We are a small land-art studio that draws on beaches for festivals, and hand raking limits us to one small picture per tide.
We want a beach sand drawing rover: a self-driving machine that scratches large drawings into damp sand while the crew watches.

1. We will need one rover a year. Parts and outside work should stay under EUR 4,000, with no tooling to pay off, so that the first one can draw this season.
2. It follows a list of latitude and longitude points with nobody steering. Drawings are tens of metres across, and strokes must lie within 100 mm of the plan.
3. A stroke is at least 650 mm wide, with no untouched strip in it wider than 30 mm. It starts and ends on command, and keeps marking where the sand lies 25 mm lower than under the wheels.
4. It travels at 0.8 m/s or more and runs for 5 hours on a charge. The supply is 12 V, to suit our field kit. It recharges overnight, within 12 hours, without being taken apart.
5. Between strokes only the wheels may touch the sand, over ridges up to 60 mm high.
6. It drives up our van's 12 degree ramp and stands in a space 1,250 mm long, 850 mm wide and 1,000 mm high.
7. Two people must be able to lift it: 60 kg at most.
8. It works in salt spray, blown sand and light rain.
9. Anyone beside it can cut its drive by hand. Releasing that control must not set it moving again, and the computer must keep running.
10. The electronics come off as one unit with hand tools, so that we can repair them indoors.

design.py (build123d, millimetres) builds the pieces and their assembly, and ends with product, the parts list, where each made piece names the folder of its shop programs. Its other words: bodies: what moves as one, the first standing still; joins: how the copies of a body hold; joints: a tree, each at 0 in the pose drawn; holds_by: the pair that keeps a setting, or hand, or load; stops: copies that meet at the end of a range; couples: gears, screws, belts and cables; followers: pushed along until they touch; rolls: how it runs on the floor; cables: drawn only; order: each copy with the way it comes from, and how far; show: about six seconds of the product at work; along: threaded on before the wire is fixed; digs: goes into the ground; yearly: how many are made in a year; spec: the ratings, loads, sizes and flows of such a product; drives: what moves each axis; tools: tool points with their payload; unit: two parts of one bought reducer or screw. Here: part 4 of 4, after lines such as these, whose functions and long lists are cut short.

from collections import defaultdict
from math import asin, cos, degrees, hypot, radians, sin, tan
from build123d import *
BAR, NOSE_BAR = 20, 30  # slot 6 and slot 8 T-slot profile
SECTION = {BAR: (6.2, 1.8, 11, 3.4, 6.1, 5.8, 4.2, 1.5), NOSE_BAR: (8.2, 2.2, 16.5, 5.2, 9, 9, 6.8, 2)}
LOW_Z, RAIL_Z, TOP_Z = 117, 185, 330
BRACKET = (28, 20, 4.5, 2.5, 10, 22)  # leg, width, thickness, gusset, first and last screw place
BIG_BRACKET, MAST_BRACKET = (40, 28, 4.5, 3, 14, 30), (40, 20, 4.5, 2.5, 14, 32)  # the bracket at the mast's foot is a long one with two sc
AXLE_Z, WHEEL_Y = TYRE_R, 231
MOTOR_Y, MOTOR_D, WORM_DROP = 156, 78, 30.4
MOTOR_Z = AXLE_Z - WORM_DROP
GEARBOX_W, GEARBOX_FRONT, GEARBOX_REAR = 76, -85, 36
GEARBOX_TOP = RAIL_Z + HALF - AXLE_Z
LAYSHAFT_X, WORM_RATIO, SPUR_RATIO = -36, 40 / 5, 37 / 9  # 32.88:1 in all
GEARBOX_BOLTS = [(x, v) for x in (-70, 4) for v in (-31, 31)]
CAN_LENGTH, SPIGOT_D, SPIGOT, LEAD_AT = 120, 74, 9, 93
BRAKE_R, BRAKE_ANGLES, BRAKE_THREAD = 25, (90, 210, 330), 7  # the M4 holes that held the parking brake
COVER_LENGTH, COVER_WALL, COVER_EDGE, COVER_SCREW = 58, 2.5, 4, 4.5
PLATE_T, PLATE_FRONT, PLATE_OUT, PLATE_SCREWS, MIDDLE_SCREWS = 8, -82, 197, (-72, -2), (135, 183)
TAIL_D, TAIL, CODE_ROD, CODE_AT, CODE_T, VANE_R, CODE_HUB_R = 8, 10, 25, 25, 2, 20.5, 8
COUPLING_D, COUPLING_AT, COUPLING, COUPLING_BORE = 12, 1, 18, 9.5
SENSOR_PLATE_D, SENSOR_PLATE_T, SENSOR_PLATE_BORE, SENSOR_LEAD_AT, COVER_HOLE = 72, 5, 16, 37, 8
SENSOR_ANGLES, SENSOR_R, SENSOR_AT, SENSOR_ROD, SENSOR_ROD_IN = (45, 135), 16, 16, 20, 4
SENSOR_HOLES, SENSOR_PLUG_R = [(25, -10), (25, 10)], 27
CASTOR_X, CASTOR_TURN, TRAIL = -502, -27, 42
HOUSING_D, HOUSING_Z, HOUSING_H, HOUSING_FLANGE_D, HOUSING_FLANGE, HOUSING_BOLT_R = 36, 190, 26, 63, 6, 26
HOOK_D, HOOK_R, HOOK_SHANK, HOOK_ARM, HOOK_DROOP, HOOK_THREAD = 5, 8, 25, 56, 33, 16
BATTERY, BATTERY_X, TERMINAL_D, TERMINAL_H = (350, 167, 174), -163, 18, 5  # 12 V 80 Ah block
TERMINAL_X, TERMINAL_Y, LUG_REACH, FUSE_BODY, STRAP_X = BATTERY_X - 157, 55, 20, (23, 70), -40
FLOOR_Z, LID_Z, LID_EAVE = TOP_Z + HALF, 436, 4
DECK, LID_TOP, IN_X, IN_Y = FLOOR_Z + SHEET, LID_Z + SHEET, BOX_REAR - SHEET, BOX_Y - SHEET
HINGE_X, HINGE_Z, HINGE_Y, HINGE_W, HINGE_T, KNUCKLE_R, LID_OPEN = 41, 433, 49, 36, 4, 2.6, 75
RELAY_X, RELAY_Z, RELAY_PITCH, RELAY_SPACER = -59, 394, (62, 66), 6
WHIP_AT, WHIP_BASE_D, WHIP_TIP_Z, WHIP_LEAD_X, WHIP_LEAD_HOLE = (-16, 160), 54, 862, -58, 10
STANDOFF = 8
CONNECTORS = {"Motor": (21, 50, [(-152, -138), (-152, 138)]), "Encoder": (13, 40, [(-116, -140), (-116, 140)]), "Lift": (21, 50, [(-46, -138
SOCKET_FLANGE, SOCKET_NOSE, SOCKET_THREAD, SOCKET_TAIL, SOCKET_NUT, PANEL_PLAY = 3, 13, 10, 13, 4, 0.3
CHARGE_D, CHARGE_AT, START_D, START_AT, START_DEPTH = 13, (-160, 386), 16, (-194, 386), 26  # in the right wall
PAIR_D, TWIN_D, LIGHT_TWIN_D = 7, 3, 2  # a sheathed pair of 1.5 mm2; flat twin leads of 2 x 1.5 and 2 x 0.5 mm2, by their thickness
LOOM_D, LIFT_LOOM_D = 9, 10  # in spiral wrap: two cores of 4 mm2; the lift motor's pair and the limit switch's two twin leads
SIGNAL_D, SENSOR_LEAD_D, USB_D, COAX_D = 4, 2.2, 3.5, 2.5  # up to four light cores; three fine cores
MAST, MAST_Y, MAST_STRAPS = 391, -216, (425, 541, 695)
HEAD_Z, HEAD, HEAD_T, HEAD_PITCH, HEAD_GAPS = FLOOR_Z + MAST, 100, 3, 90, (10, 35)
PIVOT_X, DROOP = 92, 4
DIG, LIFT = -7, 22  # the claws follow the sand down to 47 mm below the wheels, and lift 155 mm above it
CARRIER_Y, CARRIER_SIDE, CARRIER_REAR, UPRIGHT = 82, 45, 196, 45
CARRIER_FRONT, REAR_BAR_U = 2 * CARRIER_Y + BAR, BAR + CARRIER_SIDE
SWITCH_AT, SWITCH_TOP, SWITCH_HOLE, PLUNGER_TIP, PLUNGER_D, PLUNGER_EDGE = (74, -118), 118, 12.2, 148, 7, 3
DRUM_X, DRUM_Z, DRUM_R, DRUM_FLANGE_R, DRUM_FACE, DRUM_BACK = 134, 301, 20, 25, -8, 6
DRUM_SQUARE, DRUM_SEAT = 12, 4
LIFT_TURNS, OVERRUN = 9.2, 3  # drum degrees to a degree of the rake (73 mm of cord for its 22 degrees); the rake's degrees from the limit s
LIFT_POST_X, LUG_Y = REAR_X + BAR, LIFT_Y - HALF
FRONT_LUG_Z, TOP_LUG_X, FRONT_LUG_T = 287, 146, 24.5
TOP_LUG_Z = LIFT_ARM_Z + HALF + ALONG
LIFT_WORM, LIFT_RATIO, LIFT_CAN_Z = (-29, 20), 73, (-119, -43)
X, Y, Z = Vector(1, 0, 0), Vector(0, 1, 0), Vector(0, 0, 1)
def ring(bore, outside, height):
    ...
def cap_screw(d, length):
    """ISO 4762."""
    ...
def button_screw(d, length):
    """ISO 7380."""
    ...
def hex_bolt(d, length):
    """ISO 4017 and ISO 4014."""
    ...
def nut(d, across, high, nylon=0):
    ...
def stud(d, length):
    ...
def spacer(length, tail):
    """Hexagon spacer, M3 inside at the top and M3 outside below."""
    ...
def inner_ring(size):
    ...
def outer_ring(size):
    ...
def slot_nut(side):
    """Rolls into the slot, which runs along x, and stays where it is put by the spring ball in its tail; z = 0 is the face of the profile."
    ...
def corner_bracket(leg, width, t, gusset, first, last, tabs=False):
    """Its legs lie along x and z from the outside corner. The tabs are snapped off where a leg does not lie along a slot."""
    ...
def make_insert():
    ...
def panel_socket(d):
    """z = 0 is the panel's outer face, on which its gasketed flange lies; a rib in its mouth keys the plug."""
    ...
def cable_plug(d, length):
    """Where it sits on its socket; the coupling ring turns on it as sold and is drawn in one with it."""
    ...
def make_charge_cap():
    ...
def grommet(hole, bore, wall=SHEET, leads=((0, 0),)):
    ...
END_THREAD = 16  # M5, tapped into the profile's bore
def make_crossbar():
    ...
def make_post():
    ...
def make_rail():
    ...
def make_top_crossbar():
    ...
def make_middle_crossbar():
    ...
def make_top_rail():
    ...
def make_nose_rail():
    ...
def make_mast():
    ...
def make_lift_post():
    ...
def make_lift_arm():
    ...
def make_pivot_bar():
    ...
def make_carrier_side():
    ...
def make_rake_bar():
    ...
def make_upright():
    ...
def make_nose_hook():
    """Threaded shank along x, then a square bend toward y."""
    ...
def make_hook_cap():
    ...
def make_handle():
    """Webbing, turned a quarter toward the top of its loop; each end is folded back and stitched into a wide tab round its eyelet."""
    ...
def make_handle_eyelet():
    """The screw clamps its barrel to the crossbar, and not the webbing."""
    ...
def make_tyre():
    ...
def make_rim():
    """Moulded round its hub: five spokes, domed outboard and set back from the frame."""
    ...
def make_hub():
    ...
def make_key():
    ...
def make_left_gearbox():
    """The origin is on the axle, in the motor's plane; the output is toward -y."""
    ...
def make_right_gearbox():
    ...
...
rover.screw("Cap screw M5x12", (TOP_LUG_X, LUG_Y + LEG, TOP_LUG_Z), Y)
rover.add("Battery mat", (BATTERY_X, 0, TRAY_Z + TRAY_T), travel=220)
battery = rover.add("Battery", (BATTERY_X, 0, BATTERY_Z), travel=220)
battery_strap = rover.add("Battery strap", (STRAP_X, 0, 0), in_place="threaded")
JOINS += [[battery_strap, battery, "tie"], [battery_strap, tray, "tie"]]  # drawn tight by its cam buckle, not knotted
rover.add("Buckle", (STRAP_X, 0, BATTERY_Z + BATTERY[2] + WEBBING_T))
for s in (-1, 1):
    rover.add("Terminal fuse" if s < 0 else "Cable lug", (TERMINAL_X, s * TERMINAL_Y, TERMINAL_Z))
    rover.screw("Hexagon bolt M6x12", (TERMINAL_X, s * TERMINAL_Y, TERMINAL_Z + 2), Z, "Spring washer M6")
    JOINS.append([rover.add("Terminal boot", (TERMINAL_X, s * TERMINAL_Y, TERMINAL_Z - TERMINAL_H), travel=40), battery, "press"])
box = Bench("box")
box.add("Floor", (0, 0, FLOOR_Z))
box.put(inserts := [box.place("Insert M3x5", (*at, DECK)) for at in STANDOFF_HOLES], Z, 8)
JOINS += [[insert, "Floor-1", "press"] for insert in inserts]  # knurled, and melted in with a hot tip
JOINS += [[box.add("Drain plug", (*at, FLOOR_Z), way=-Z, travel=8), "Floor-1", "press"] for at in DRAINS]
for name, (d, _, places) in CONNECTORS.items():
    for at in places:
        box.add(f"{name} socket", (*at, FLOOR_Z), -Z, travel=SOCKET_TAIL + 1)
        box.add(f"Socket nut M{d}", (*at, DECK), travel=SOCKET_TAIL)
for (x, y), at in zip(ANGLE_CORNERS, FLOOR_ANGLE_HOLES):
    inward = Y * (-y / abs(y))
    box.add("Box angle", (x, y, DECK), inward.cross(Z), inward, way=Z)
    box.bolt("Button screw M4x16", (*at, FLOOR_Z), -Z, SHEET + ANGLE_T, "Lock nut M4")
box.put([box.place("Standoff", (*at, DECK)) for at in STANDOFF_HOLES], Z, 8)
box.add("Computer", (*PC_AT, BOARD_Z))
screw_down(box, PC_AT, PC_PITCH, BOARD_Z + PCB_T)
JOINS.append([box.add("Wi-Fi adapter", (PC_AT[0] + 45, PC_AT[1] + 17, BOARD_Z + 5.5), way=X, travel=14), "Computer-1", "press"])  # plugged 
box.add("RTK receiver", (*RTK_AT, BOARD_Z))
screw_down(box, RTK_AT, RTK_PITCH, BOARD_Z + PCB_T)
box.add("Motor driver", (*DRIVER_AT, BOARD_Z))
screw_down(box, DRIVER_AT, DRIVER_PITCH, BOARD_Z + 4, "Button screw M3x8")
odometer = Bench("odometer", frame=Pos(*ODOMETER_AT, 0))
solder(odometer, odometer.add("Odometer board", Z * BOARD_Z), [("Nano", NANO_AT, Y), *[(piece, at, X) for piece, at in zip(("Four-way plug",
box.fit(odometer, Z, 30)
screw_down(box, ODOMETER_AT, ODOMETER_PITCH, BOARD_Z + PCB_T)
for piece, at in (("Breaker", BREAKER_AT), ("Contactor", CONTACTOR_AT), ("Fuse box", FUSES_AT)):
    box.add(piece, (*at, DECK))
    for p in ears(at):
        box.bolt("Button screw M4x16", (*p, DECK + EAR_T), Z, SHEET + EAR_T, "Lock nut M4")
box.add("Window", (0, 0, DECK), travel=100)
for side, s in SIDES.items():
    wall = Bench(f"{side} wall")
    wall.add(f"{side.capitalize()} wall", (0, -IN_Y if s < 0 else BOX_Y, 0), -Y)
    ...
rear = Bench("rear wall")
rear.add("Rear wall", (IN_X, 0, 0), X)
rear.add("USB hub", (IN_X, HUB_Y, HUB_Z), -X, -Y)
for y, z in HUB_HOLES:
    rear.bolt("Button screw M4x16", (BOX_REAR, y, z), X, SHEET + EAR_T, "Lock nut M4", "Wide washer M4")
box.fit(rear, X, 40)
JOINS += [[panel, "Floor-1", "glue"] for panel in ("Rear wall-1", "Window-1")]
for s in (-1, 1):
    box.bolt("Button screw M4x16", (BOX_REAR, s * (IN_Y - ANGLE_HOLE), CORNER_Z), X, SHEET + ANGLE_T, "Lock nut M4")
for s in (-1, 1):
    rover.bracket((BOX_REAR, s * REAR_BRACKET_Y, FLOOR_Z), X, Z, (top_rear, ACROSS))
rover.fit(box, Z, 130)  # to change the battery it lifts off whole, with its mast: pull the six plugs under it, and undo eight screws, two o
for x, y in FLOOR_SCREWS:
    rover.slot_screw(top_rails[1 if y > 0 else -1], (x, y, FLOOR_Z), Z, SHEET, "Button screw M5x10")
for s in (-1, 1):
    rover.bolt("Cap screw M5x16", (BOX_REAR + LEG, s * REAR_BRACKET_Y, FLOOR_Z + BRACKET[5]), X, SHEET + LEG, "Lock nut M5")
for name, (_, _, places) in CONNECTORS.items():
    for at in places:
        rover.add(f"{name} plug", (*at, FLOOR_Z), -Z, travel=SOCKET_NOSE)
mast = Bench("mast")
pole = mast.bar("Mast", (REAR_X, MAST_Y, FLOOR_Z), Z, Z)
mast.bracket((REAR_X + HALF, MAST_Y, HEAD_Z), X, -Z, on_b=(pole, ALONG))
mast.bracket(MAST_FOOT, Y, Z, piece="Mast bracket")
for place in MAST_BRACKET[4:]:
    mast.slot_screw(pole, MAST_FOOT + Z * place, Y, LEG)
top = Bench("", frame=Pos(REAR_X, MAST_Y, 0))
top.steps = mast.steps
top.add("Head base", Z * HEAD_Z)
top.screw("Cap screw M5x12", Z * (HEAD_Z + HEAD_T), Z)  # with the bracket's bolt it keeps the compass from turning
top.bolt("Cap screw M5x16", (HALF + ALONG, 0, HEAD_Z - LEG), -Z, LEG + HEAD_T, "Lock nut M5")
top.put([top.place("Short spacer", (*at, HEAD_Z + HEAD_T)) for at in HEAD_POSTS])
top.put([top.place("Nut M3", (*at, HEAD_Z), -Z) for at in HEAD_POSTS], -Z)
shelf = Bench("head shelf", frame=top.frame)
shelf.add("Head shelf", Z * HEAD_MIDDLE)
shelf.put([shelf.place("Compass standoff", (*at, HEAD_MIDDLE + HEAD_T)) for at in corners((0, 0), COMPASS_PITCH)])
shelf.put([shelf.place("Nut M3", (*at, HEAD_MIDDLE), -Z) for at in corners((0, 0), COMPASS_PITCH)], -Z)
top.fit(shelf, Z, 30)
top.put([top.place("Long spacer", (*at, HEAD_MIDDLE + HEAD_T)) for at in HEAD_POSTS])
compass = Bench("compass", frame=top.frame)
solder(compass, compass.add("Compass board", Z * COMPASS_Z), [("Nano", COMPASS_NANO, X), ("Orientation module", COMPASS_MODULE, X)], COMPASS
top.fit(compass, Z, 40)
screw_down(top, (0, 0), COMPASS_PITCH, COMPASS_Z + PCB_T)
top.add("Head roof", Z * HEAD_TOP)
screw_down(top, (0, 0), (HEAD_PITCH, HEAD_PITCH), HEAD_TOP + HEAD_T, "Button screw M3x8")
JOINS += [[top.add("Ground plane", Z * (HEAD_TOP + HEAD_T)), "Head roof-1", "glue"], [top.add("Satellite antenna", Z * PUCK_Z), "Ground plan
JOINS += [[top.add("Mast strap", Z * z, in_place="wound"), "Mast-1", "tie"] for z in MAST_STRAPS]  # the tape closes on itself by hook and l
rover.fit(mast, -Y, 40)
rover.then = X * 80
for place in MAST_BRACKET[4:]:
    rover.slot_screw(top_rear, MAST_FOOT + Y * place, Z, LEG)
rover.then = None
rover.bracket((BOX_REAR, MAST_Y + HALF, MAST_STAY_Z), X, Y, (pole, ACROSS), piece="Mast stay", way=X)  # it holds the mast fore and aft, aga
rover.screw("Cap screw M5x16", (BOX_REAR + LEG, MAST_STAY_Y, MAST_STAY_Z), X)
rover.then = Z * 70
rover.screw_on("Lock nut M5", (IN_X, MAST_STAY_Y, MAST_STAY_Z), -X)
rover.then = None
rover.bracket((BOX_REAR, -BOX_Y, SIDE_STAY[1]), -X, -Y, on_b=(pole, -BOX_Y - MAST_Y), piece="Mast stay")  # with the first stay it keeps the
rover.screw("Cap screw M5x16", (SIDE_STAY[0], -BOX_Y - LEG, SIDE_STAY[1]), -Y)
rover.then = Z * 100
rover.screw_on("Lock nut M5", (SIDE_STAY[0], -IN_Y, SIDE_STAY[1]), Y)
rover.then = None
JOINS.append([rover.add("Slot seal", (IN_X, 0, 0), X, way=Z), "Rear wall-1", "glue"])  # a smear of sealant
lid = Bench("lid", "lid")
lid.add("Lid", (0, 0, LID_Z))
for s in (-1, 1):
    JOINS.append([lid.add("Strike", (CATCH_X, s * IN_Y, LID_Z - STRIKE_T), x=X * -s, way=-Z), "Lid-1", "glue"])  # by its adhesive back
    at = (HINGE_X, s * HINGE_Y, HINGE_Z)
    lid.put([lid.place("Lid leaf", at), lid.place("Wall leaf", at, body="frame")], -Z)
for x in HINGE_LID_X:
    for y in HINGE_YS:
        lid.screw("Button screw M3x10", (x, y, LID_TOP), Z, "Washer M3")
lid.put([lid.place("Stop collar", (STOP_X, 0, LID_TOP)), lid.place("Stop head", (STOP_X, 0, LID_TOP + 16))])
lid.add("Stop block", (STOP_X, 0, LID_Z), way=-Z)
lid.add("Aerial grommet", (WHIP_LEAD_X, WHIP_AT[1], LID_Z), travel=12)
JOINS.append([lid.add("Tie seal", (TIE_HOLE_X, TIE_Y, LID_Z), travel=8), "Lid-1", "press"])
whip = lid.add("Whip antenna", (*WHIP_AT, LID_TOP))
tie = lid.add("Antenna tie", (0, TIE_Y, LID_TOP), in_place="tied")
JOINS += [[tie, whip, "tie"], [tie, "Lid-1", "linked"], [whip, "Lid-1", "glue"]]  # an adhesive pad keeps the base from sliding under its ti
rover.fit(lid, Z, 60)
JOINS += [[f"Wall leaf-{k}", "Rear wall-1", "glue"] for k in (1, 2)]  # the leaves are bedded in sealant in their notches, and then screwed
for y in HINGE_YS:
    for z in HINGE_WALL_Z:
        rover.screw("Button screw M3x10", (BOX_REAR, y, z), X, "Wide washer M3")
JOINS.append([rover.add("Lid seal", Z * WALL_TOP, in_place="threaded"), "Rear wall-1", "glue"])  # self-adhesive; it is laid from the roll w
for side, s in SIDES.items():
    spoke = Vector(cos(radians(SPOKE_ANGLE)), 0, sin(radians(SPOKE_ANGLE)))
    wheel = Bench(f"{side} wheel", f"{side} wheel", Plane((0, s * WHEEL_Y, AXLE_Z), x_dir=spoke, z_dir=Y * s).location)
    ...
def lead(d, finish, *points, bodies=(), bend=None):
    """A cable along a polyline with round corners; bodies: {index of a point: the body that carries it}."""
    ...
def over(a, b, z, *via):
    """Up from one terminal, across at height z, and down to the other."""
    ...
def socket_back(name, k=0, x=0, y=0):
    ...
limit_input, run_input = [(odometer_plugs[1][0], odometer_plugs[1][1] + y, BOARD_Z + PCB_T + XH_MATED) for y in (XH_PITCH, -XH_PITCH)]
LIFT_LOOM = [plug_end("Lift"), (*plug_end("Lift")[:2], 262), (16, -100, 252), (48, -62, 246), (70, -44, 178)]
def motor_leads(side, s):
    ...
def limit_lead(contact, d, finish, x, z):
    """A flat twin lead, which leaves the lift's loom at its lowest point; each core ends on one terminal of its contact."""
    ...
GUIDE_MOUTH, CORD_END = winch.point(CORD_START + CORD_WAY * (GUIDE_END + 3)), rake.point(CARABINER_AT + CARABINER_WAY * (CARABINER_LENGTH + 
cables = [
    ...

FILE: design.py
    lead(LIGHT_TWIN_D, "black", *over(socket_back("Lift", y=5), limit_input, 381, (-56, -4), (-150, 30))),
    lead(LIFT_LOOM_D, "white", *LIFT_LOOM, (DRUM_X + LIFT_PLUG[0], LIFT_PLUG[1], 184), winch.point(LIFT_PLUG)),
    limit_lead("NC", TWIN_D, "red", 68, 78),
    limit_lead("NO", LIGHT_TWIN_D, "black", 72, 83),
    *[cable for side, s in SIDES.items() for cable in motor_leads(side, s)],
]


def copies(piece, shape):
    return [place * shape for place in PLACES[piece]]


if __name__ == "__main__":
    assembly = Compound(children=[
        *copies("Crossbar", make_crossbar()),  # Crossbar
        *copies("Rail", make_rail()),  # Rail
        *copies("Corner bracket", corner_bracket(*BRACKET)),  # Corner bracket
        *copies("Tabbed bracket", corner_bracket(*BRACKET, tabs=True)),  # Tabbed bracket
        *copies("Slot nut 6", slot_nut(BAR)),  # Slot nut 6
        *copies("Cap screw M5x10", cap_screw(5, 10)),  # Cap screw M5x10
        *copies("Post", make_post()),  # Post
        *copies("Top crossbar", make_top_crossbar()),  # Top crossbar
        *copies("Middle crossbar", make_middle_crossbar()),  # Middle crossbar
        *copies("Top rail", make_top_rail()),  # Top rail
        *copies("Nose rail", make_nose_rail()),  # Nose rail
        *copies("Slot nut 8", slot_nut(NOSE_BAR)),  # Slot nut 8
        *copies("Cap screw M5x12", cap_screw(5, 12)),  # Cap screw M5x12
        *copies("Large bracket", corner_bracket(*BIG_BRACKET)),  # Large bracket
        *copies("Nose hook", make_nose_hook()),  # Nose hook
        *copies("Thin nut M5", nut(5, 8, 2.5)),  # Thin nut M5
        *copies("Hook cap", make_hook_cap()),  # Hook cap
        *copies("Swivel housing", make_swivel_housing()),  # Swivel housing
        *copies("Bearing 6001 inner", inner_ring("6001")),  # Bearing 6001 inner
        *copies("Bearing 6001 outer", outer_ring("6001")),  # Bearing 6001 outer
        *copies("Swivel spacer", make_swivel_spacer()),  # Swivel spacer
        *copies("Castor plate", make_castor_plate()),  # Castor plate
        *copies("Button screw M5x10", button_screw(5, 10)),  # Button screw M5x10
        *copies("Fork crown", make_fork_crown()),  # Fork crown
        *copies("Fork leg", make_fork_leg()),  # Fork leg
        *copies("Stem", make_stem()),  # Stem
        *copies("Castor rim", make_castor_rim()),  # Castor rim
        *copies("Bearing 608 inner", inner_ring("608")),  # Bearing 608 inner
        *copies("Bearing 608 outer", outer_ring("608")),  # Bearing 608 outer
        *copies("Axle spacer", make_axle_spacer()),  # Axle spacer
        *copies("Shield spacer", make_shield_spacer()),  # Shield spacer
        *copies("Button screw M5x20", button_screw(5, 20)),  # Button screw M5x20
        *copies("Castor tyre", make_castor_tyre()),  # Castor tyre
        *copies("Axle bolt M8x75", hex_bolt(8, 75)),  # Axle bolt M8x75
        *copies("Lock nut M8", nut(8, 13, 6.8, 9.2)),  # Lock nut M8
        *copies("Swivel collar", make_swivel_collar()),  # Swivel collar
        *copies("Washer M10", ring(*WASHERS["Washer M10"])),  # Washer M10
        *copies("Lock nut M10", nut(10, 16, 8.4, 11.4)),  # Lock nut M10
        *copies("Left gearbox", make_left_gearbox()),  # Left gearbox
        *copies("Motor can", make_motor_can()),  # Motor can
        *copies("Armature", make_armature()),  # Armature
        *copies("Layshaft", make_layshaft()),  # Layshaft
        *copies("Output shaft", make_output_shaft()),  # Output shaft
        *copies("Output bearing", ring(17.02, 35, 10)),  # Output bearing
        *copies("Small motor bearing", ring(8, 22, 7)),  # Small motor bearing
        *copies("Worm bearing", ring(12, 28, 8)),  # Worm bearing
        *copies("Shaft seal", ring(17.02, 30, 7)),  # Shaft seal
        *copies("Sensor plate", make_sensor_plate()),  # Sensor plate
        *copies("Cap screw M4x10", cap_screw(4, 10)),  # Cap screw M4x10
        *copies("Shaft coupling", make_shaft_coupling()),  # Shaft coupling
        *copies("Sensor rod", stud(3, SENSOR_ROD)),  # Sensor rod
        *copies("Nut M3", nut(3, 5.5, 2.4)),  # Nut M3
        *copies("Sensor board", make_sensor_board()),  # Sensor board
        *copies("Reflex sensor", make_reflex_sensor()),  # Reflex sensor
        *copies("Three-way plug", plug(3)),  # Three-way plug
        *copies("Code rod", stud(4, CODE_ROD)),  # Code rod
        *copies("Code wheel", make_code_wheel()),  # Code wheel
        *copies("Encoder cover", make_encoder_cover()),  # Encoder cover
        *copies("Cover grommet", make_cover_grommet()),  # Cover grommet
        *copies("Button screw M3x8", button_screw(3, 8)),  # Button screw M3x8
        *copies("Motor plate", make_motor_plate()),  # Motor plate
        *copies("Cap screw M6x20", cap_screw(6, 20)),  # Cap screw M6x20
        *copies("Cap screw M5x14", cap_screw(5, 14)),  # Cap screw M5x14
        *copies("Heavy washer M5", ring(*WASHERS["Heavy washer M5"])),  # Heavy washer M5
        *copies("Washer M5", ring(*WASHERS["Washer M5"])),  # Washer M5
        *copies("Right gearbox", make_right_gearbox()),  # Right gearbox
        *copies("Pivot bar", make_pivot_bar()),  # Pivot bar
        *copies("Carrier side", make_carrier_side()),  # Carrier side
        *copies("Upright", make_upright()),  # Upright
        *copies("Rake bar", make_rake_bar()),  # Rake bar
        *copies("Cap screw M5x35", cap_screw(5, 35)),  # Cap screw M5x35
        *copies("Rake", make_rake()),  # Rake
        *copies("Rake rib", make_rake_rib()),  # Rake rib
        *copies("Claw", make_claw()),  # Claw

        *copies("Binding", make_binding()),  # Binding
        *copies("Carabiner", make_carabiner()),  # Carabiner
        *copies("Gate", make_gate()),  # Gate
        *copies("Cap screw M5x25", cap_screw(5, 25)),  # Cap screw M5x25
        *copies("Lock nut M5", nut(5, 8, 4.7, 6.2)),  # Lock nut M5
        *copies("Ballast", make_ballast()),  # Ballast
        *copies("Ballast strap", make_ballast_strap()),  # Ballast strap
        *copies("Buckle", make_buckle()),  # Buckle
        *copies("Flag", make_flag()),  # Flag
        *copies("Button screw M5x8", button_screw(5, 8)),  # Button screw M5x8
        *copies("Cheek", make_cheek()),  # Cheek
        *copies("Pivot bush", make_pivot_bush()),  # Pivot bush
        *copies("Cap screw M5x16", cap_screw(5, 16)),  # Cap screw M5x16
        *copies("Switch bracket", make_switch_bracket()),  # Switch bracket
        *copies("Limit switch", make_limit_switch()),  # Limit switch
        *copies("Plunger", make_plunger()),  # Plunger
        *copies("Switch nut", nut(12, 14, 3)),  # Switch nut
        *copies("Handle", make_handle()),  # Handle
        *copies("Handle eyelet", make_handle_eyelet()),  # Handle eyelet
        *copies("Lift post", make_lift_post()),  # Lift post
        *copies("Lift arm", make_lift_arm()),  # Lift arm
        *copies("Lift case", make_lift_case()),  # Lift case
        *copies("Lift can", make_lift_can()),  # Lift can
        *copies("Lift armature", make_lift_armature()),  # Lift armature
        *copies("Lift output", make_lift_output()),  # Lift output
        *copies("Drum", make_drum()),  # Drum
        *copies("Cap screw M5x6", cap_screw(5, 6)),  # Cap screw M5x6
        *copies("Drum washer", ring(*WASHERS["Drum washer"])),  # Drum washer
        *copies("Wide washer M4", ring(*WASHERS["Wide washer M4"])),  # Wide washer M4
        *copies("Button screw M4x10", button_screw(4, 10)),  # Button screw M4x10
        *copies("Cap screw M5x30", cap_screw(5, 30)),  # Cap screw M5x30
        *copies("Battery tray", make_battery_tray()),  # Battery tray
        *copies("Battery mat", make_battery_mat()),  # Battery mat
        *copies("Battery", make_battery()),  # Battery
        *copies("Battery strap", make_battery_strap()),  # Battery strap
        *copies("Cable lug", make_cable_lug()),  # Cable lug
        *copies("Terminal fuse", make_terminal_fuse()),  # Terminal fuse
        *copies("Hexagon bolt M6x12", hex_bolt(6, 12)),  # Hexagon bolt M6x12
        *copies("Terminal boot", make_terminal_boot()),  # Terminal boot
        *copies("Floor", make_floor()),  # Floor
        *copies("Motor socket", panel_socket(CONNECTORS["Motor"][0])),  # Motor socket
        *copies("Motor plug", cable_plug(*CONNECTORS["Motor"][:2])),  # Motor plug
        *copies("Encoder socket", panel_socket(CONNECTORS["Encoder"][0])),  # Encoder socket
        *copies("Encoder plug", cable_plug(*CONNECTORS["Encoder"][:2])),  # Encoder plug
        *copies("Lift socket", panel_socket(CONNECTORS["Lift"][0])),  # Lift socket
        *copies("Lift plug", cable_plug(*CONNECTORS["Lift"][:2])),  # Lift plug
        *copies("Battery socket", panel_socket(CONNECTORS["Battery"][0])),  # Battery socket
        *copies("Battery plug", cable_plug(*CONNECTORS["Battery"][:2])),  # Battery plug
        *copies("Socket nut M13", nut(13, 17, SOCKET_NUT)),  # Socket nut M13
        *copies("Socket nut M16", nut(16, 20, SOCKET_NUT)),  # Socket nut M16
        *copies("Socket nut M21", nut(21, 26, SOCKET_NUT)),  # Socket nut M21
        *copies("Socket nut M29", nut(29, 34, SOCKET_NUT)),  # Socket nut M29
        *copies("Insert M3x5", make_insert()),  # Insert M3x5
        *copies("Drain plug", make_drain_plug()),  # Drain plug
        *copies("Box angle", make_box_angle()),  # Box angle
        *copies("Button screw M4x16", button_screw(4, 16)),  # Button screw M4x16
        *copies("Lock nut M4", nut(4, 7, 3.2, 5)),  # Lock nut M4
        *copies("Standoff", spacer(STANDOFF, 5)),  # Standoff
        *copies("Computer", make_computer()),  # Computer
        *copies("Button screw M3x6", button_screw(3, 6)),  # Button screw M3x6
        *copies("Wi-Fi adapter", make_wifi_adapter()),  # Wi-Fi adapter
        *copies("RTK receiver", make_rtk_receiver()),  # RTK receiver
        *copies("Motor driver", make_motor_driver()),  # Motor driver
        *copies("Odometer board", make_odometer_board()),  # Odometer board
        *copies("Nano", make_nano()),  # Nano
        *copies("Four-way plug", plug(4)),  # Four-way plug
        *copies("Contact plug", make_contact_plug()),  # Contact plug
        *copies("Breaker", make_breaker()),  # Breaker
        *copies("Contactor", make_contactor()),  # Contactor
        *copies("Fuse box", make_fuse_box()),  # Fuse box
        *copies("Window", make_window()),  # Window
        *copies("Left wall", make_left_wall()),  # Left wall
        *copies("Button screw M4x20", button_screw(4, 20)),  # Button screw M4x20
        *copies("Relay spacer", ring(4.2, 8, RELAY_SPACER)),  # Relay spacer
        *copies("Relay board", make_relay_board()),  # Relay board
        *copies("Converter", make_converter()),  # Converter
        *copies("Right wall", make_right_wall()),  # Right wall
        *copies("Charge socket", panel_socket(CHARGE_D)),  # Charge socket
        *copies("Charge cap", make_charge_cap()),  # Charge cap
        *copies("Start button", make_start_button()),  # Start button
        *copies("Catch", make_catch()),  # Catch
        *copies("Strike", make_strike()),  # Strike
        *copies("Rear wall", make_rear_wall()),  # Rear wall
        *copies("Slot seal", make_slot_seal()),  # Slot seal
        *copies("Lid seal", make_lid_seal()),  # Lid seal
        *copies("Wide washer M3", ring(*WASHERS["Wide washer M3"])),  # Wide washer M3
        *copies("USB hub", make_usb_hub()),  # USB hub
        *copies("Lid", make_lid()),  # Lid
        *copies("Aerial grommet", grommet(WHIP_LEAD_HOLE, COAX_D + 0.2)),  # Aerial grommet
        *copies("Tie seal", make_tie_seal()),  # Tie seal
        *copies("Lid leaf", make_lid_leaf()),  # Lid leaf
        *copies("Wall leaf", make_wall_leaf()),  # Wall leaf
        *copies("Washer M3", ring(*WASHERS["Washer M3"])),  # Washer M3
        *copies("Button screw M3x10", button_screw(3, 10)),  # Button screw M3x10
        *copies("Stop collar", make_stop_collar()),  # Stop collar
        *copies("Stop head", make_stop_head()),  # Stop head
        *copies("Stop block", make_stop_block()),  # Stop block
        *copies("Whip antenna", make_whip_antenna()),  # Whip antenna
        *copies("Antenna tie", make_antenna_tie()),  # Antenna tie
        *copies("Mast", make_mast()),  # Mast
        *copies("Mast bracket", corner_bracket(*MAST_BRACKET)),  # Mast bracket
        *copies("Mast stay", corner_bracket(*BRACKET)),  # Mast stay
        *copies("Head base", make_head_base()),  # Head base
        *copies("Short spacer", spacer(HEAD_GAPS[0], 6)),  # Short spacer
        *copies("Head shelf", make_head_shelf()),  # Head shelf
        *copies("Compass standoff", spacer(STANDOFF, 6)),  # Compass standoff
        *copies("Long spacer", spacer(HEAD_GAPS[1], 8)),  # Long spacer
        *copies("Compass board", make_compass_board()),  # Compass board
        *copies("Orientation module", make_orientation_module()),  # Orientation module
        *copies("Head roof", make_head_roof()),  # Head roof
        *copies("Ground plane", make_ground_plane()),  # Ground plane
        *copies("Satellite antenna", make_satellite_antenna()),  # Satellite antenna
        *copies("Mast strap", make_mast_strap()),  # Mast strap
        *copies("Rim", make_rim()),  # Rim
        *copies("Hub", make_hub()),  # Hub
        *copies("Tyre", make_tyre()),  # Tyre
        *copies("Key", make_key()),  # Key
        *copies("Heavy washer M8", ring(*WASHERS["Heavy washer M8"])),  # Heavy washer M8
        *copies("Spring washer M8", ring(*WASHERS["Spring washer M8"])),  # Spring washer M8
        *copies("Spring washer M6", ring(*WASHERS["Spring washer M6"])),  # Spring washer M6
        *copies("Spring washer M5", ring(*WASHERS["Spring washer M5"])),  # Spring washer M5
        *copies("Spring washer M4", ring(*WASHERS["Spring washer M4"])),  # Spring washer M4
        *copies("Hexagon bolt M8x25", hex_bolt(8, 25)),  # Hexagon bolt M8x25
    ])


# ================================================================ the product
def made(material, finish, *names):
    return {name: {"folder": name.lower().replace(" ", "_"), "material": material, "finish": finish} for name in names}


def bought(what, finish, material, grams=None, **more):
    return {"bought": what, "finish": finish, "material": material, **({"grams": grams} if grams else {}), **more}


def thread(d, pitch, start, end, male=False):
    return {"male": male, "d": d, "pitch": pitch, "from": list(start), "to": list(end)}


def standard_screws():
    norms = {"Cap screw": "ISO4762", "Button screw": "ISO7380", "Hexagon bolt": "ISO4017", "Nut": "ISO4032", "Thin nut": "ISO4035", "Lock nut": "ISO10511", "Washer": "ISO7089"}
    return {name: {"bought": f"{norms[kind]} {size}", "finish": "stainless steel", "material": STAINLESS} for name in PLACES for kind, _, size in [name.rpartition(" ")] if kind in norms}


def spacer_piece(length, tail):
    return bought(f"hexagon spacer M3 x {length}, female and male {tail} long", "nickel", "brass C360", threads=[thread(3, 0.5, (0, 0, 0), (0, 0, -tail), True), thread(3, 0.5, (0, 0, length), (0, 0, length - min(length - 1, 7)))])


def socket_piece(d, what):
    return bought(f"round panel socket M{d} x 1, keyed, gasketed, IP68, {what}", BLACK, "PA6-GF30", threads=[thread(d, 1, (0, 0, 0), (0, 0, -SOCKET_THREAD), True), thread(d, 1, (0, 0, SOCKET_FLANGE), (0, 0, SOCKET_NOSE), True)])


def plug_piece(d, what):
    return bought(f"round screw-locked {what}, M{d} x 1, IP68", BLACK, "PA6-GF30", threads=[thread(d, 1, (0, 0, SOCKET_FLANGE + 1), (0, 0, SOCKET_NOSE))])


STAINLESS, EXTRUDED, BAR_ALLOY, SHEET_ALLOY, CAST_ALLOY = "stainless steel 316", "aluminium 6063-T6", "aluminium 6061-T6", "aluminium 5052-H32", "aluminium A380"
BLACK, PANEL, TYRE_GREY = "black plastic", "#2b2d31 plastic", "#8f908a rubber"
GEARMOTOR = "wheelchair drive, DC motor 24 V 230 W with worm and spur gearbox 32.88:1"
LIFT_MOTOR = "window lift, DC motor 12 V 40 W with thermal cut-out and self-locking worm gearbox 73:1"
DRIVE_WHEEL = "wheelchair drive wheel 12 1/2 x 2 1/4, five spokes, moulded-in keyed hub for a 17 mm shaft, flat-free block tyre bonded to the rim"
CASTOR_WHEEL = "wheelchair castor wheel 175 x 45, flat-free ribbed tyre bonded to the rim, seats for two 608 bearings"
CARRYING_HANDLE = "webbing carrying handle 26 mm, ends folded and stitched round stainless eyelets, 1500 N"
MAGNETIC_CATCH = "magnetic catch 30 N with strike plate, self-adhesive"
POLES = {"Motor": "2 poles, 35 A", "Encoder": "6 poles, 5 A", "Lift": "7 poles, 15 A", "Battery": "2 poles, 80 A"}
STOP_BUTTON = "emergency stop button 22 mm, 40 mm mushroom head, latching"
LIMIT_SWITCH = "plunger limit switch 15 A, separate NC and NO contacts on four terminals, panel mount M12, sealed"
LASHING = "webbing lashing strap with cam buckle"
HINGE = f"cranked torque hinge 36 mm, 1.5 N m, with tapped leaves and a stop at {LID_OPEN} degrees"
GEARBOX_THREADS = [thread(6, 1, (x, v, GEARBOX_TOP), (x, v, GEARBOX_TOP - 13)) for x, v in GEARBOX_BOLTS]

pieces = {
    **made(EXTRUDED, "aluminium", "Crossbar", "Top crossbar", "Middle crossbar", "Rail", "Top rail", "Post", "Nose rail", "Mast", "Lift post", "Lift arm", "Pivot bar", "Carrier side", "Rake bar", "Upright", "Box angle"),
    **made(SHEET_ALLOY, "aluminium", "Motor plate", "Sensor plate", "Castor plate", "Flag", "Switch bracket", "Ground plane"),  # nothing magnetic comes near the compass
    **made(SHEET_ALLOY, "black paint", "Battery tray", "Head base"),
    **made(BAR_ALLOY, "aluminium", "Shaft coupling", "Swivel housing"),
    **made(BAR_ALLOY, "black paint", "Encoder cover"),
    **made(STAINLESS, "stainless steel", "Swivel spacer", "Swivel collar", "Axle spacer", "Shield spacer", "Claw", "Nose hook", "Cheek"),
    **made("mild steel S235", "black paint", "Fork crown", "Fork leg"),
    **made("structural steel S355", "black paint", "Stem"),
    **made("phosphor bronze", "bronze", "Pivot bush"),
    **made("ASA", PANEL, "Floor", "Left wall", "Right wall", "Rear wall", "Lid", "Head shelf", "Head roof"),
    **made("rubber EPDM", "black rubber", "Battery mat"),
    **made("PC", "clear", "Window"),
    **made("PP", "#1d1f24 plastic", "Rake", "Rake rib"),
    **made("PA12", "#b4b0a2 plastic", "Drum"),
    **made("acetal (POM)", "white plastic", "Code wheel"),
    **made("FR4", "green", "Sensor board", "Odometer board", "Compass board"),
    **standard_screws(),
    **{name: bought(f"stainless ball bearing {name.split()[1]}-2RS, sealed on both sides, marine grease", "stainless steel", "stainless steel 420") for name in PLACES if name.startswith("Bearing ")},
    "Wide washer M4": bought("wide washer 4.3 x 12 x 1 to ISO 7093", "stainless steel", STAINLESS),
    "Wide washer M3": bought("wide washer 3.2 x 9 x 0.8 to ISO 7093", "stainless steel", STAINLESS),
    "Heavy washer M5": bought("heavy washer 5.3 x 15 x 2 to DIN 7349", "stainless steel", STAINLESS),
    "Heavy washer M8": bought("heavy washer 8.4 x 23 x 4 to DIN 6340", "blackened steel", "steel C45"),
    **{f"Spring washer M{d}": bought(f"spring lock washer M{d} to DIN 127", "stainless steel", "stainless spring steel 301") for d in (4, 5, 6, 8)},  # drawn flat and closed
    "Drum washer": bought("mudguard washer 4.3 x 15 x 1", "stainless steel", STAINLESS),
    "Axle bolt M8x75": bought("hexagon bolt M8 x 75 with plain shank to ISO 4014", "stainless steel", STAINLESS, threads=[thread(8, 1.25, (0, 0, -53), (0, 0, -75), True)]),
    "Corner bracket": bought("cast corner bracket 28 x 28 x 20 for slot 6 profile", "aluminium", CAST_ALLOY),
    "Tabbed bracket": bought("cast corner bracket 28 x 28 x 20 with locating tabs for slot 6 profile", "aluminium", CAST_ALLOY),
    "Mast stay": bought("cast corner bracket 28 x 28 x 20 for slot 6 profile, black", "black paint", CAST_ALLOY),
    "Mast bracket": bought("cast corner bracket 40 x 40 x 20 for slot 6 profile", "aluminium", CAST_ALLOY),
    "Large bracket": bought("cast corner bracket 40 x 40 x 28 for slot 8 profile", "aluminium", CAST_ALLOY),
    **{f"Slot nut {slot}": bought(f"roll-in T-slot nut with spring ball, slot {slot}, M5", "stainless steel", STAINLESS, threads=[thread(5, 0.8, (0, 0, -0.6), (0, 0, 0.9 - SECTION[side][4]))]) for slot, side in ((6, BAR), (8, NOSE_BAR))},
    "Hook cap": bought("rubber end cap 5 x 18", "black rubber", "rubber EPDM"),
    "Handle": bought(CARRYING_HANDLE, "black fabric", "fabric"),
    "Handle eyelet": bought(CARRYING_HANDLE, "stainless steel", STAINLESS),
    "Rim": bought(DRIVE_WHEEL, "#1b1b1d plastic", "PA6-GF30", 600),
    "Hub": bought(DRIVE_WHEEL, "aluminium", BAR_ALLOY),

    "Tyre": bought(DRIVE_WHEEL, TYRE_GREY, "rubber NR", 1100),
    "Castor rim": bought(CASTOR_WHEEL, BLACK, "PA6", 190),
    "Castor tyre": bought(CASTOR_WHEEL, TYRE_GREY, "rubber NR", 380),
    "Key": bought("parallel key 6 x 6 x 40 to DIN 6885", "steel", "steel C45"),
    **{name: bought(GEARMOTOR, "aluminium", "aluminium A356", 1150, threads=GEARBOX_THREADS) for name in ("Left gearbox", "Right gearbox")},
    "Motor can": bought(GEARMOTOR, "black paint", "mild steel S235", 1700, threads=[
        *[thread(4, 0.7, (*at, CAN_LENGTH), (*at, CAN_LENGTH - BRAKE_THREAD)) for at in BRAKE_HOLES],
        *[thread(3, 0.5, (0, s * SPIGOT_D / 2, CAN_LENGTH - COVER_SCREW), (0, s * (SPIGOT_D / 2 - 7), CAN_LENGTH - COVER_SCREW)) for s in (-1, 1)]]),
    "Armature": bought(GEARMOTOR, "copper", "steel C45", 1400),
    "Layshaft": bought(GEARMOTOR, "bronze", "case-hardening steel 16MnCr5", 260),
    "Output shaft": bought(GEARMOTOR, "steel", "case-hardening steel 16MnCr5", 510, threads=[thread(8, 1.25, (0, 0, OUTPUT_END), (0, 0, OUTPUT_END - 22))]),
    "Output bearing": bought(GEARMOTOR, "steel", "bearing steel 100Cr6", 39),  # 6003
    "Small motor bearing": bought(GEARMOTOR, "steel", "bearing steel 100Cr6", 12),  # 608
    "Worm bearing": bought(GEARMOTOR, "steel", "bearing steel 100Cr6", 21),  # 6001
    "Shaft seal": bought(GEARMOTOR, "black rubber", "rubber NBR", 6),  # 17 x 30 x 7
    "Sensor rod": {"bought": f"ROD M3x{SENSOR_ROD}"},
    "Code rod": {"bought": f"ROD M4x{CODE_ROD}"},
    "Reflex sensor": bought("reflective optical sensor CNY70", BLACK, "PC", 0.7),
    "Three-way plug": bought("JST PH header with plug, 3 ways", "white plastic", "PA6", 0.4),
    "Four-way plug": bought("JST PH header with plug, 4 ways", "white plastic", "PA6", 0.5),
    "Contact plug": bought("JST XH header with plug, 4 ways", "white plastic", "PA6", 0.8),
    "Lift case": bought(LIFT_MOTOR, BLACK, "PBT-GF30", 160, threads=[thread(5, 0.8, (TOP_LUG_X - DRUM_X, LUG_Y, TOP_LUG_Z - DRUM_Z), (TOP_LUG_X - DRUM_X, LUG_Y - 10, TOP_LUG_Z - DRUM_Z)),
                                                                 thread(5, 0.8, DRUM_STOP, DRUM_STOP + Y * 6)]),
    "Lift can": bought(LIFT_MOTOR, "#7d8187 paint", "galvanised steel DX51D", 230),
    "Lift armature": bought(LIFT_MOTOR, "copper", "steel C45", 170),
    "Lift output": bought(LIFT_MOTOR, "white plastic", "steel C45", 50, threads=[thread(4, 0.7, (0, 0, DRUM_SEAT - 0.5), (0, 0, DRUM_SEAT - 12))]),
    "Limit switch": bought(LIMIT_SWITCH, BLACK, "bakelite", 45, threads=[thread(12, 1, (0, 0, 0), (0, 0, 19), True)]),
    "Plunger": bought(LIMIT_SWITCH, "nickel", "stainless steel 304", 5),
    "Switch nut": bought("panel nut M12 x 1, 14 across flats", "nickel", "brass C360", threads=[thread(12, 1, (0, 0, 0), (0, 0, 3))]),
    "Binding": bought("plastic-coated garden binding wire 1.4 mm", "#2f8f78 plastic", "PVC", 1),
    "Ballast": bought("diving weight 3 lb, coated lead", "#e0ad12 plastic", "zinc", 1400),
    "Ballast strap": bought(LASHING, "black fabric", "fabric"),
    "Battery strap": bought(LASHING, "black fabric", "fabric"),
    "Buckle": bought(LASHING, "zinc steel", "zinc", 20),
    "Carabiner": bought("aluminium carabiner 50 mm", "#2a9a4a paint", BAR_ALLOY),
    "Gate": bought("aluminium carabiner 50 mm", "aluminium", BAR_ALLOY),
    "Battery": bought("sealed lead-acid battery 12 V 80 Ah, M6 terminals", "#141416 plastic", "ABS", 23000,
                      threads=[thread(6, 1, (TERMINAL_X - BATTERY_X, s * TERMINAL_Y, BATTERY[2] + TERMINAL_H), (TERMINAL_X - BATTERY_X, s * TERMINAL_Y, BATTERY[2] + TERMINAL_H - 13)) for s in (-1, 1)]),
    "Cable lug": bought("crimp ring terminal 10 mm2, M6", "tin", "copper"),
    "Terminal fuse": bought("battery terminal fuse 80 A in a closed holder, M6 tongue, for a 10 mm2 lead", BLACK, "PBT-GF30", 45),
    "Terminal boot": bought("insulating cover for an 18 mm battery terminal", "black rubber", "rubber EPDM"),
    **{f"{name} socket": socket_piece(d, POLES[name]) for name, (d, _, _) in CONNECTORS.items()},
    **{f"{name} plug": plug_piece(d, f"cable plug with gland, keyed, {POLES[name]}") for name, (d, _, _) in CONNECTORS.items()},
    "Charge socket": socket_piece(CHARGE_D, "2 poles, 13 A, for the charger"),
    "Charge cap": plug_piece(CHARGE_D, "sealing cap"),
    "Start button": bought("start push button 16 mm, 1 NO, 3 A, IP67", "green plastic", "PA6", 12, threads=[thread(START_D, 1, (0, 0, 0), (0, 0, -16), True)]),
    **{f"Socket nut M{d}": bought(f"panel nut M{d} x 1", BLACK, "PA6-GF30", threads=[thread(d, 1, (0, 0, 0), (0, 0, SOCKET_NUT))]) for d in (13, 16, 21, 29)},
    "Lid seal": bought("self-adhesive soft EPDM foam strip 9 x 6", "black rubber", "foam"),
    "Slot seal": bought("split rubber cable seal for a 10 mm slot and two leads", "black rubber", "rubber EPDM"),
    "Tie seal": bought("soft rubber plug for a 6.5 mm hole, slit", "black rubber", "rubber EPDM"),
    "Drain plug": bought("push-in porous drain and vent plug for a 5 mm hole", BLACK, "HDPE"),
    "Catch": bought(MAGNETIC_CATCH, BLACK, "ABS", 18),
    "Strike": bought(MAGNETIC_CATCH, "stainless steel", "stainless steel 430"),
    "Insert M3x5": {"bought": "INSERT M3x5"},
    "Aerial grommet": bought("split rubber grommet for a 10 mm hole and a 2.5 mm lead", "black rubber", "rubber EPDM"),
    "Cover grommet": bought("two-hole rubber sealing grommet for an 8 mm hole, bores 2 mm, for two 2.2 mm leads", "black rubber", "rubber EPDM"),
    "Standoff": spacer_piece(STANDOFF, 5),
    "Compass standoff": spacer_piece(STANDOFF, 6),
    "Short spacer": spacer_piece(HEAD_GAPS[0], 6),
    "Long spacer": spacer_piece(HEAD_GAPS[1], 8),
    "Relay spacer": bought("nylon spacer 4.2 x 8 x 6", "white plastic", "PA6"),
    "Computer": bought("single-board PC 5 V 10 W with heat sink", "#20262c plastic", "FR4", 100),
    "Wi-Fi adapter": bought("USB wireless network adapter", BLACK, "ABS", 4),
    "RTK receiver": bought("RTK satellite receiver board with UHF radio, 5 V 1 W", "#1c5a8c plastic", "FR4", 35),
    "Motor driver": bought("two-channel motor controller 6 to 30 V, 2 x 32 A, USB", "#8c1c1c paint", BAR_ALLOY, 125),
    "Nano": bought("Arduino Nano module 5 V", "#1c5a8c plastic", "FR4", 7),
    "Orientation module": bought("nine-axis orientation module BNO055, 5 V", "#1c5a8c plastic", "FR4", 3),
    "Breaker": bought("thermal circuit breaker 12 V 70 A with on and off lever and terminal cover", BLACK, "bakelite", 70),
    "Contactor": bought("contactor 12 V coil, 100 A, with coil diode, 2 NO auxiliary contacts and terminal cover", BLACK, "PBT-GF30", 110),
    "Fuse box": bought("blade fuse box with cover, 100 A negative bus and two feeds, 4 ways (10 A, 5 A, 2 A, 15 A)", BLACK, "PA6", 80),
    "Relay board": bought("USB relay board, 4 changeover relays 15 A", "#1c5a8c plastic", "FR4", 70),
    "Converter": bought("step-down converter 12 V to 5 V 5 A", "aluminium", CAST_ALLOY, 60),
    "USB hub": bought("USB hub, 8 ports, 5 V", BLACK, "ABS", 80),
    "Lid leaf": bought(HINGE, "black paint", "zinc", threads=[thread(3, 0.5, (*at, LID_Z - HINGE_Z), (*at, LID_Z - HINGE_Z - HINGE_T)) for at in LID_LEAF_HOLES]),
    "Wall leaf": bought(HINGE, "black paint", "zinc", threads=[thread(3, 0.5, (IN_X - HINGE_X, *at), (IN_X - HINGE_X - HINGE_T, *at)) for at in WALL_LEAF_HOLES]),
    "Stop collar": bought(STOP_BUTTON, "chrome", "zinc", 40, threads=[thread(22, 1, (0, 0, 0), (0, 0, -16), True)]),
    "Stop head": bought(STOP_BUTTON, "#e0303a plastic", "PC", 10),
    "Stop block": bought("stop switch contact block with its fixing nut, 1 NC, 10 A", BLACK, "PA6", 30, threads=[thread(22, 1, (0, 0, 0), (0, 0, -13))]),
    "Whip antenna": bought("UHF whip antenna 433 MHz on a cone base with adhesive pad", BLACK, "ABS", 110),
    "Antenna tie": bought("cable tie 4 x 300", BLACK, "PA6"),
    "Satellite antenna": bought("active GNSS patch antenna, adhesive base", "#25282e plastic", "ABS", 50),
    "Mast strap": bought("hook-and-loop cable strap 12 mm", "black fabric", "fabric"),
}
for name, ends in (("Pivot bar", (0, CARRIER_FRONT)), ("Carrier side", (CARRIER_SIDE,)), ("Top rail", (0,)), ("Mast", (MAST,))):
    pieces[name]["threads"] = [thread(5, 0.8, (0, 0, end), (0, 0, abs(end - END_THREAD))) for end in ends]
pieces["Nose hook"]["threads"] = [thread(HOOK_D, 0.8, (0, 0, 0), (HOOK_THREAD, 0, 0), True)]
pieces["Motor plate"]["threads"] = [thread(5, 0.8, (*at, PLATE_T), (*at, 0)) for at in PLATE_THREADS]
pieces["Sensor plate"]["threads"] = [thread(3, 0.5, (*at, SENSOR_PLATE_T), (*at, 0)) for at in sensor_points(SENSOR_HOLES)]
pieces["Shaft coupling"]["threads"] = [thread(4, 0.7, (0, 0, 0), (0, 0, COUPLING - COUPLING_BORE))]

ROLLING = [0, -1, 0]
joints, couples, drives = [], [], []
for k, (side, s) in enumerate(SIDES.items(), 1):
    joints += [
        {"name": f"{side} wheel", "type": "hinge", "on": "frame", "moves": f"{side} wheel", "at": [0, s * MOTOR_Y, AXLE_Z], "axis": ROLLING},
        {"name": f"{side} layshaft", "type": "hinge", "on": "frame", "moves": f"{side} layshaft", "at": [LAYSHAFT_X, s * MOTOR_Y, AXLE_Z], "axis": ROLLING},
        {"name": f"{side} armature", "type": "hinge", "on": "frame", "moves": f"{side} armature", "at": [GEARBOX_FRONT, s * MOTOR_Y, MOTOR_Z], "axis": [1, 0, 0]},
    ]
    couples += [
        {"follows": f"{side} layshaft", "drive": f"{side} wheel", "ratio": -SPUR_RATIO, "between": [f"Layshaft-{k}", f"Output shaft-{k}"], "unit": True},
        {"follows": f"{side} armature", "drive": f"{side} layshaft", "ratio": WORM_RATIO, "between": [f"Armature-{k}", f"Layshaft-{k}"], "unit": True},
    ]
    drives.append({"joint": f"{side} wheel", "by": [f"Motor can-{k}", f"Armature-{k}"], "rated": 8.8, "peak": 35, "speed": 360, "brake": False})

product = {
    "name": "Beach sand drawing rover",
    "yearly": 1,
    "pieces": pieces,
    "bodies": dict(BODIES),
    "joins": JOINS,
    "joints": joints + [
        {"name": "castor swivel", "type": "hinge", "on": "frame", "moves": "castor fork", "at": [CASTOR_X, 0, HOUSING_Z + HOUSING_H / 2], "axis": [0, 0, 1]},
        {"name": "castor wheel", "type": "hinge", "on": "castor fork", "moves": "castor wheel", "at": list(small_wheel.point((0, 0, 0))), "axis": small_wheel.way(Z)},
        {"name": "rake lift", "type": "hinge", "on": "frame", "moves": "rake", "at": [PIVOT_X, 0, LOW_Z], "axis": ROLLING, "range": [DIG, LIFT]},
        {"name": "lift drum", "type": "hinge", "on": "frame", "moves": "drum", "at": [DRUM_X, LIFT_WORM[1], DRUM_Z], "axis": ROLLING},
        {"name": "lift armature", "type": "hinge", "on": "frame", "moves": "lift armature", "at": [DRUM_X + LIFT_WORM[0], LIFT_WORM[1], DRUM_Z + LIFT_CAN_Z[1]], "axis": [0, 0, 1]},
        {"name": "limit plunger", "type": "slide", "on": "frame", "moves": "plunger", "at": [*SWITCH_AT, PLUNGER_TIP - 15], "axis": [0, 0, 1], "range": [-6, 0]},
        {"name": "lid", "type": "hinge", "on": "frame", "moves": "lid", "at": [HINGE_X, 0, HINGE_Z], "axis": [0, 1, 0], "range": [0, LID_OPEN], "holds_by": ["Lid leaf-1", "Wall leaf-1"]},  # two bought torque hinges
    ],
    "stops": [
        {"joint": "lid", "at": 0, "between": ["Strike-1", "Catch-1"]},
        {"joint": "lid", "at": LID_OPEN, "between": ["Lid leaf-1", "Wall leaf-1"]},  # 27 mm short of the mast's head
        {"joint": "rake lift", "at": DIG, "between": ["Drum-1", drum_stop]},
    ],
    "couples": couples + [
        {"follows": "lift drum", "drive": "rake lift", "ratio": LIFT_TURNS, "cable": True},  # the cord only pulls: the ballast lowers the rake, and on the sand the cord goes slack
        {"follows": "lift armature", "drive": "lift drum", "ratio": LIFT_RATIO, "between": ["Lift armature-1", "Lift output-1"], "unit": True},
    ],
    "followers": [{"joint": "limit plunger", "between": ["Plunger-1", "Flag-1"], "toward": 1}],
    "drives": drives + [{"joint": "rake lift", "by": ["Lift can-1", "Lift armature-1"], "rated": 25, "peak": 70, "speed": 38, "brake": False}],  # 3 and 9 N m at the drum
    "tools": [{"on": "Rake-1", "at": list(TINE_FRAME.position), "payload_kg": 0}],
    "rolls": {"along": [-1, 0, 0], "wheels": [["left wheel", "Tyre-1"], ["right wheel", "Tyre-2"], ["castor wheel", "Castor tyre-1"]]},
    "digs": claws,
    "cables": cables,
    "order": rover.steps,
    "show": [
        {"move": {"castor swivel": -CASTOR_TURN}, "seconds": 0.6},
        {"move": {"roll": 500}, "seconds": 1.6},
        {"move": {"rake lift": LIFT}, "seconds": 0.8},
        {"move": {"roll": 800}, "seconds": 1},
        {"move": {"rake lift": 0}, "seconds": 0.8},
        {"move": {"roll": 1200}, "seconds": 1.4},
    ],
    "spec": {"grams": 51000, "volts": 12, "run_hours": 5},
}
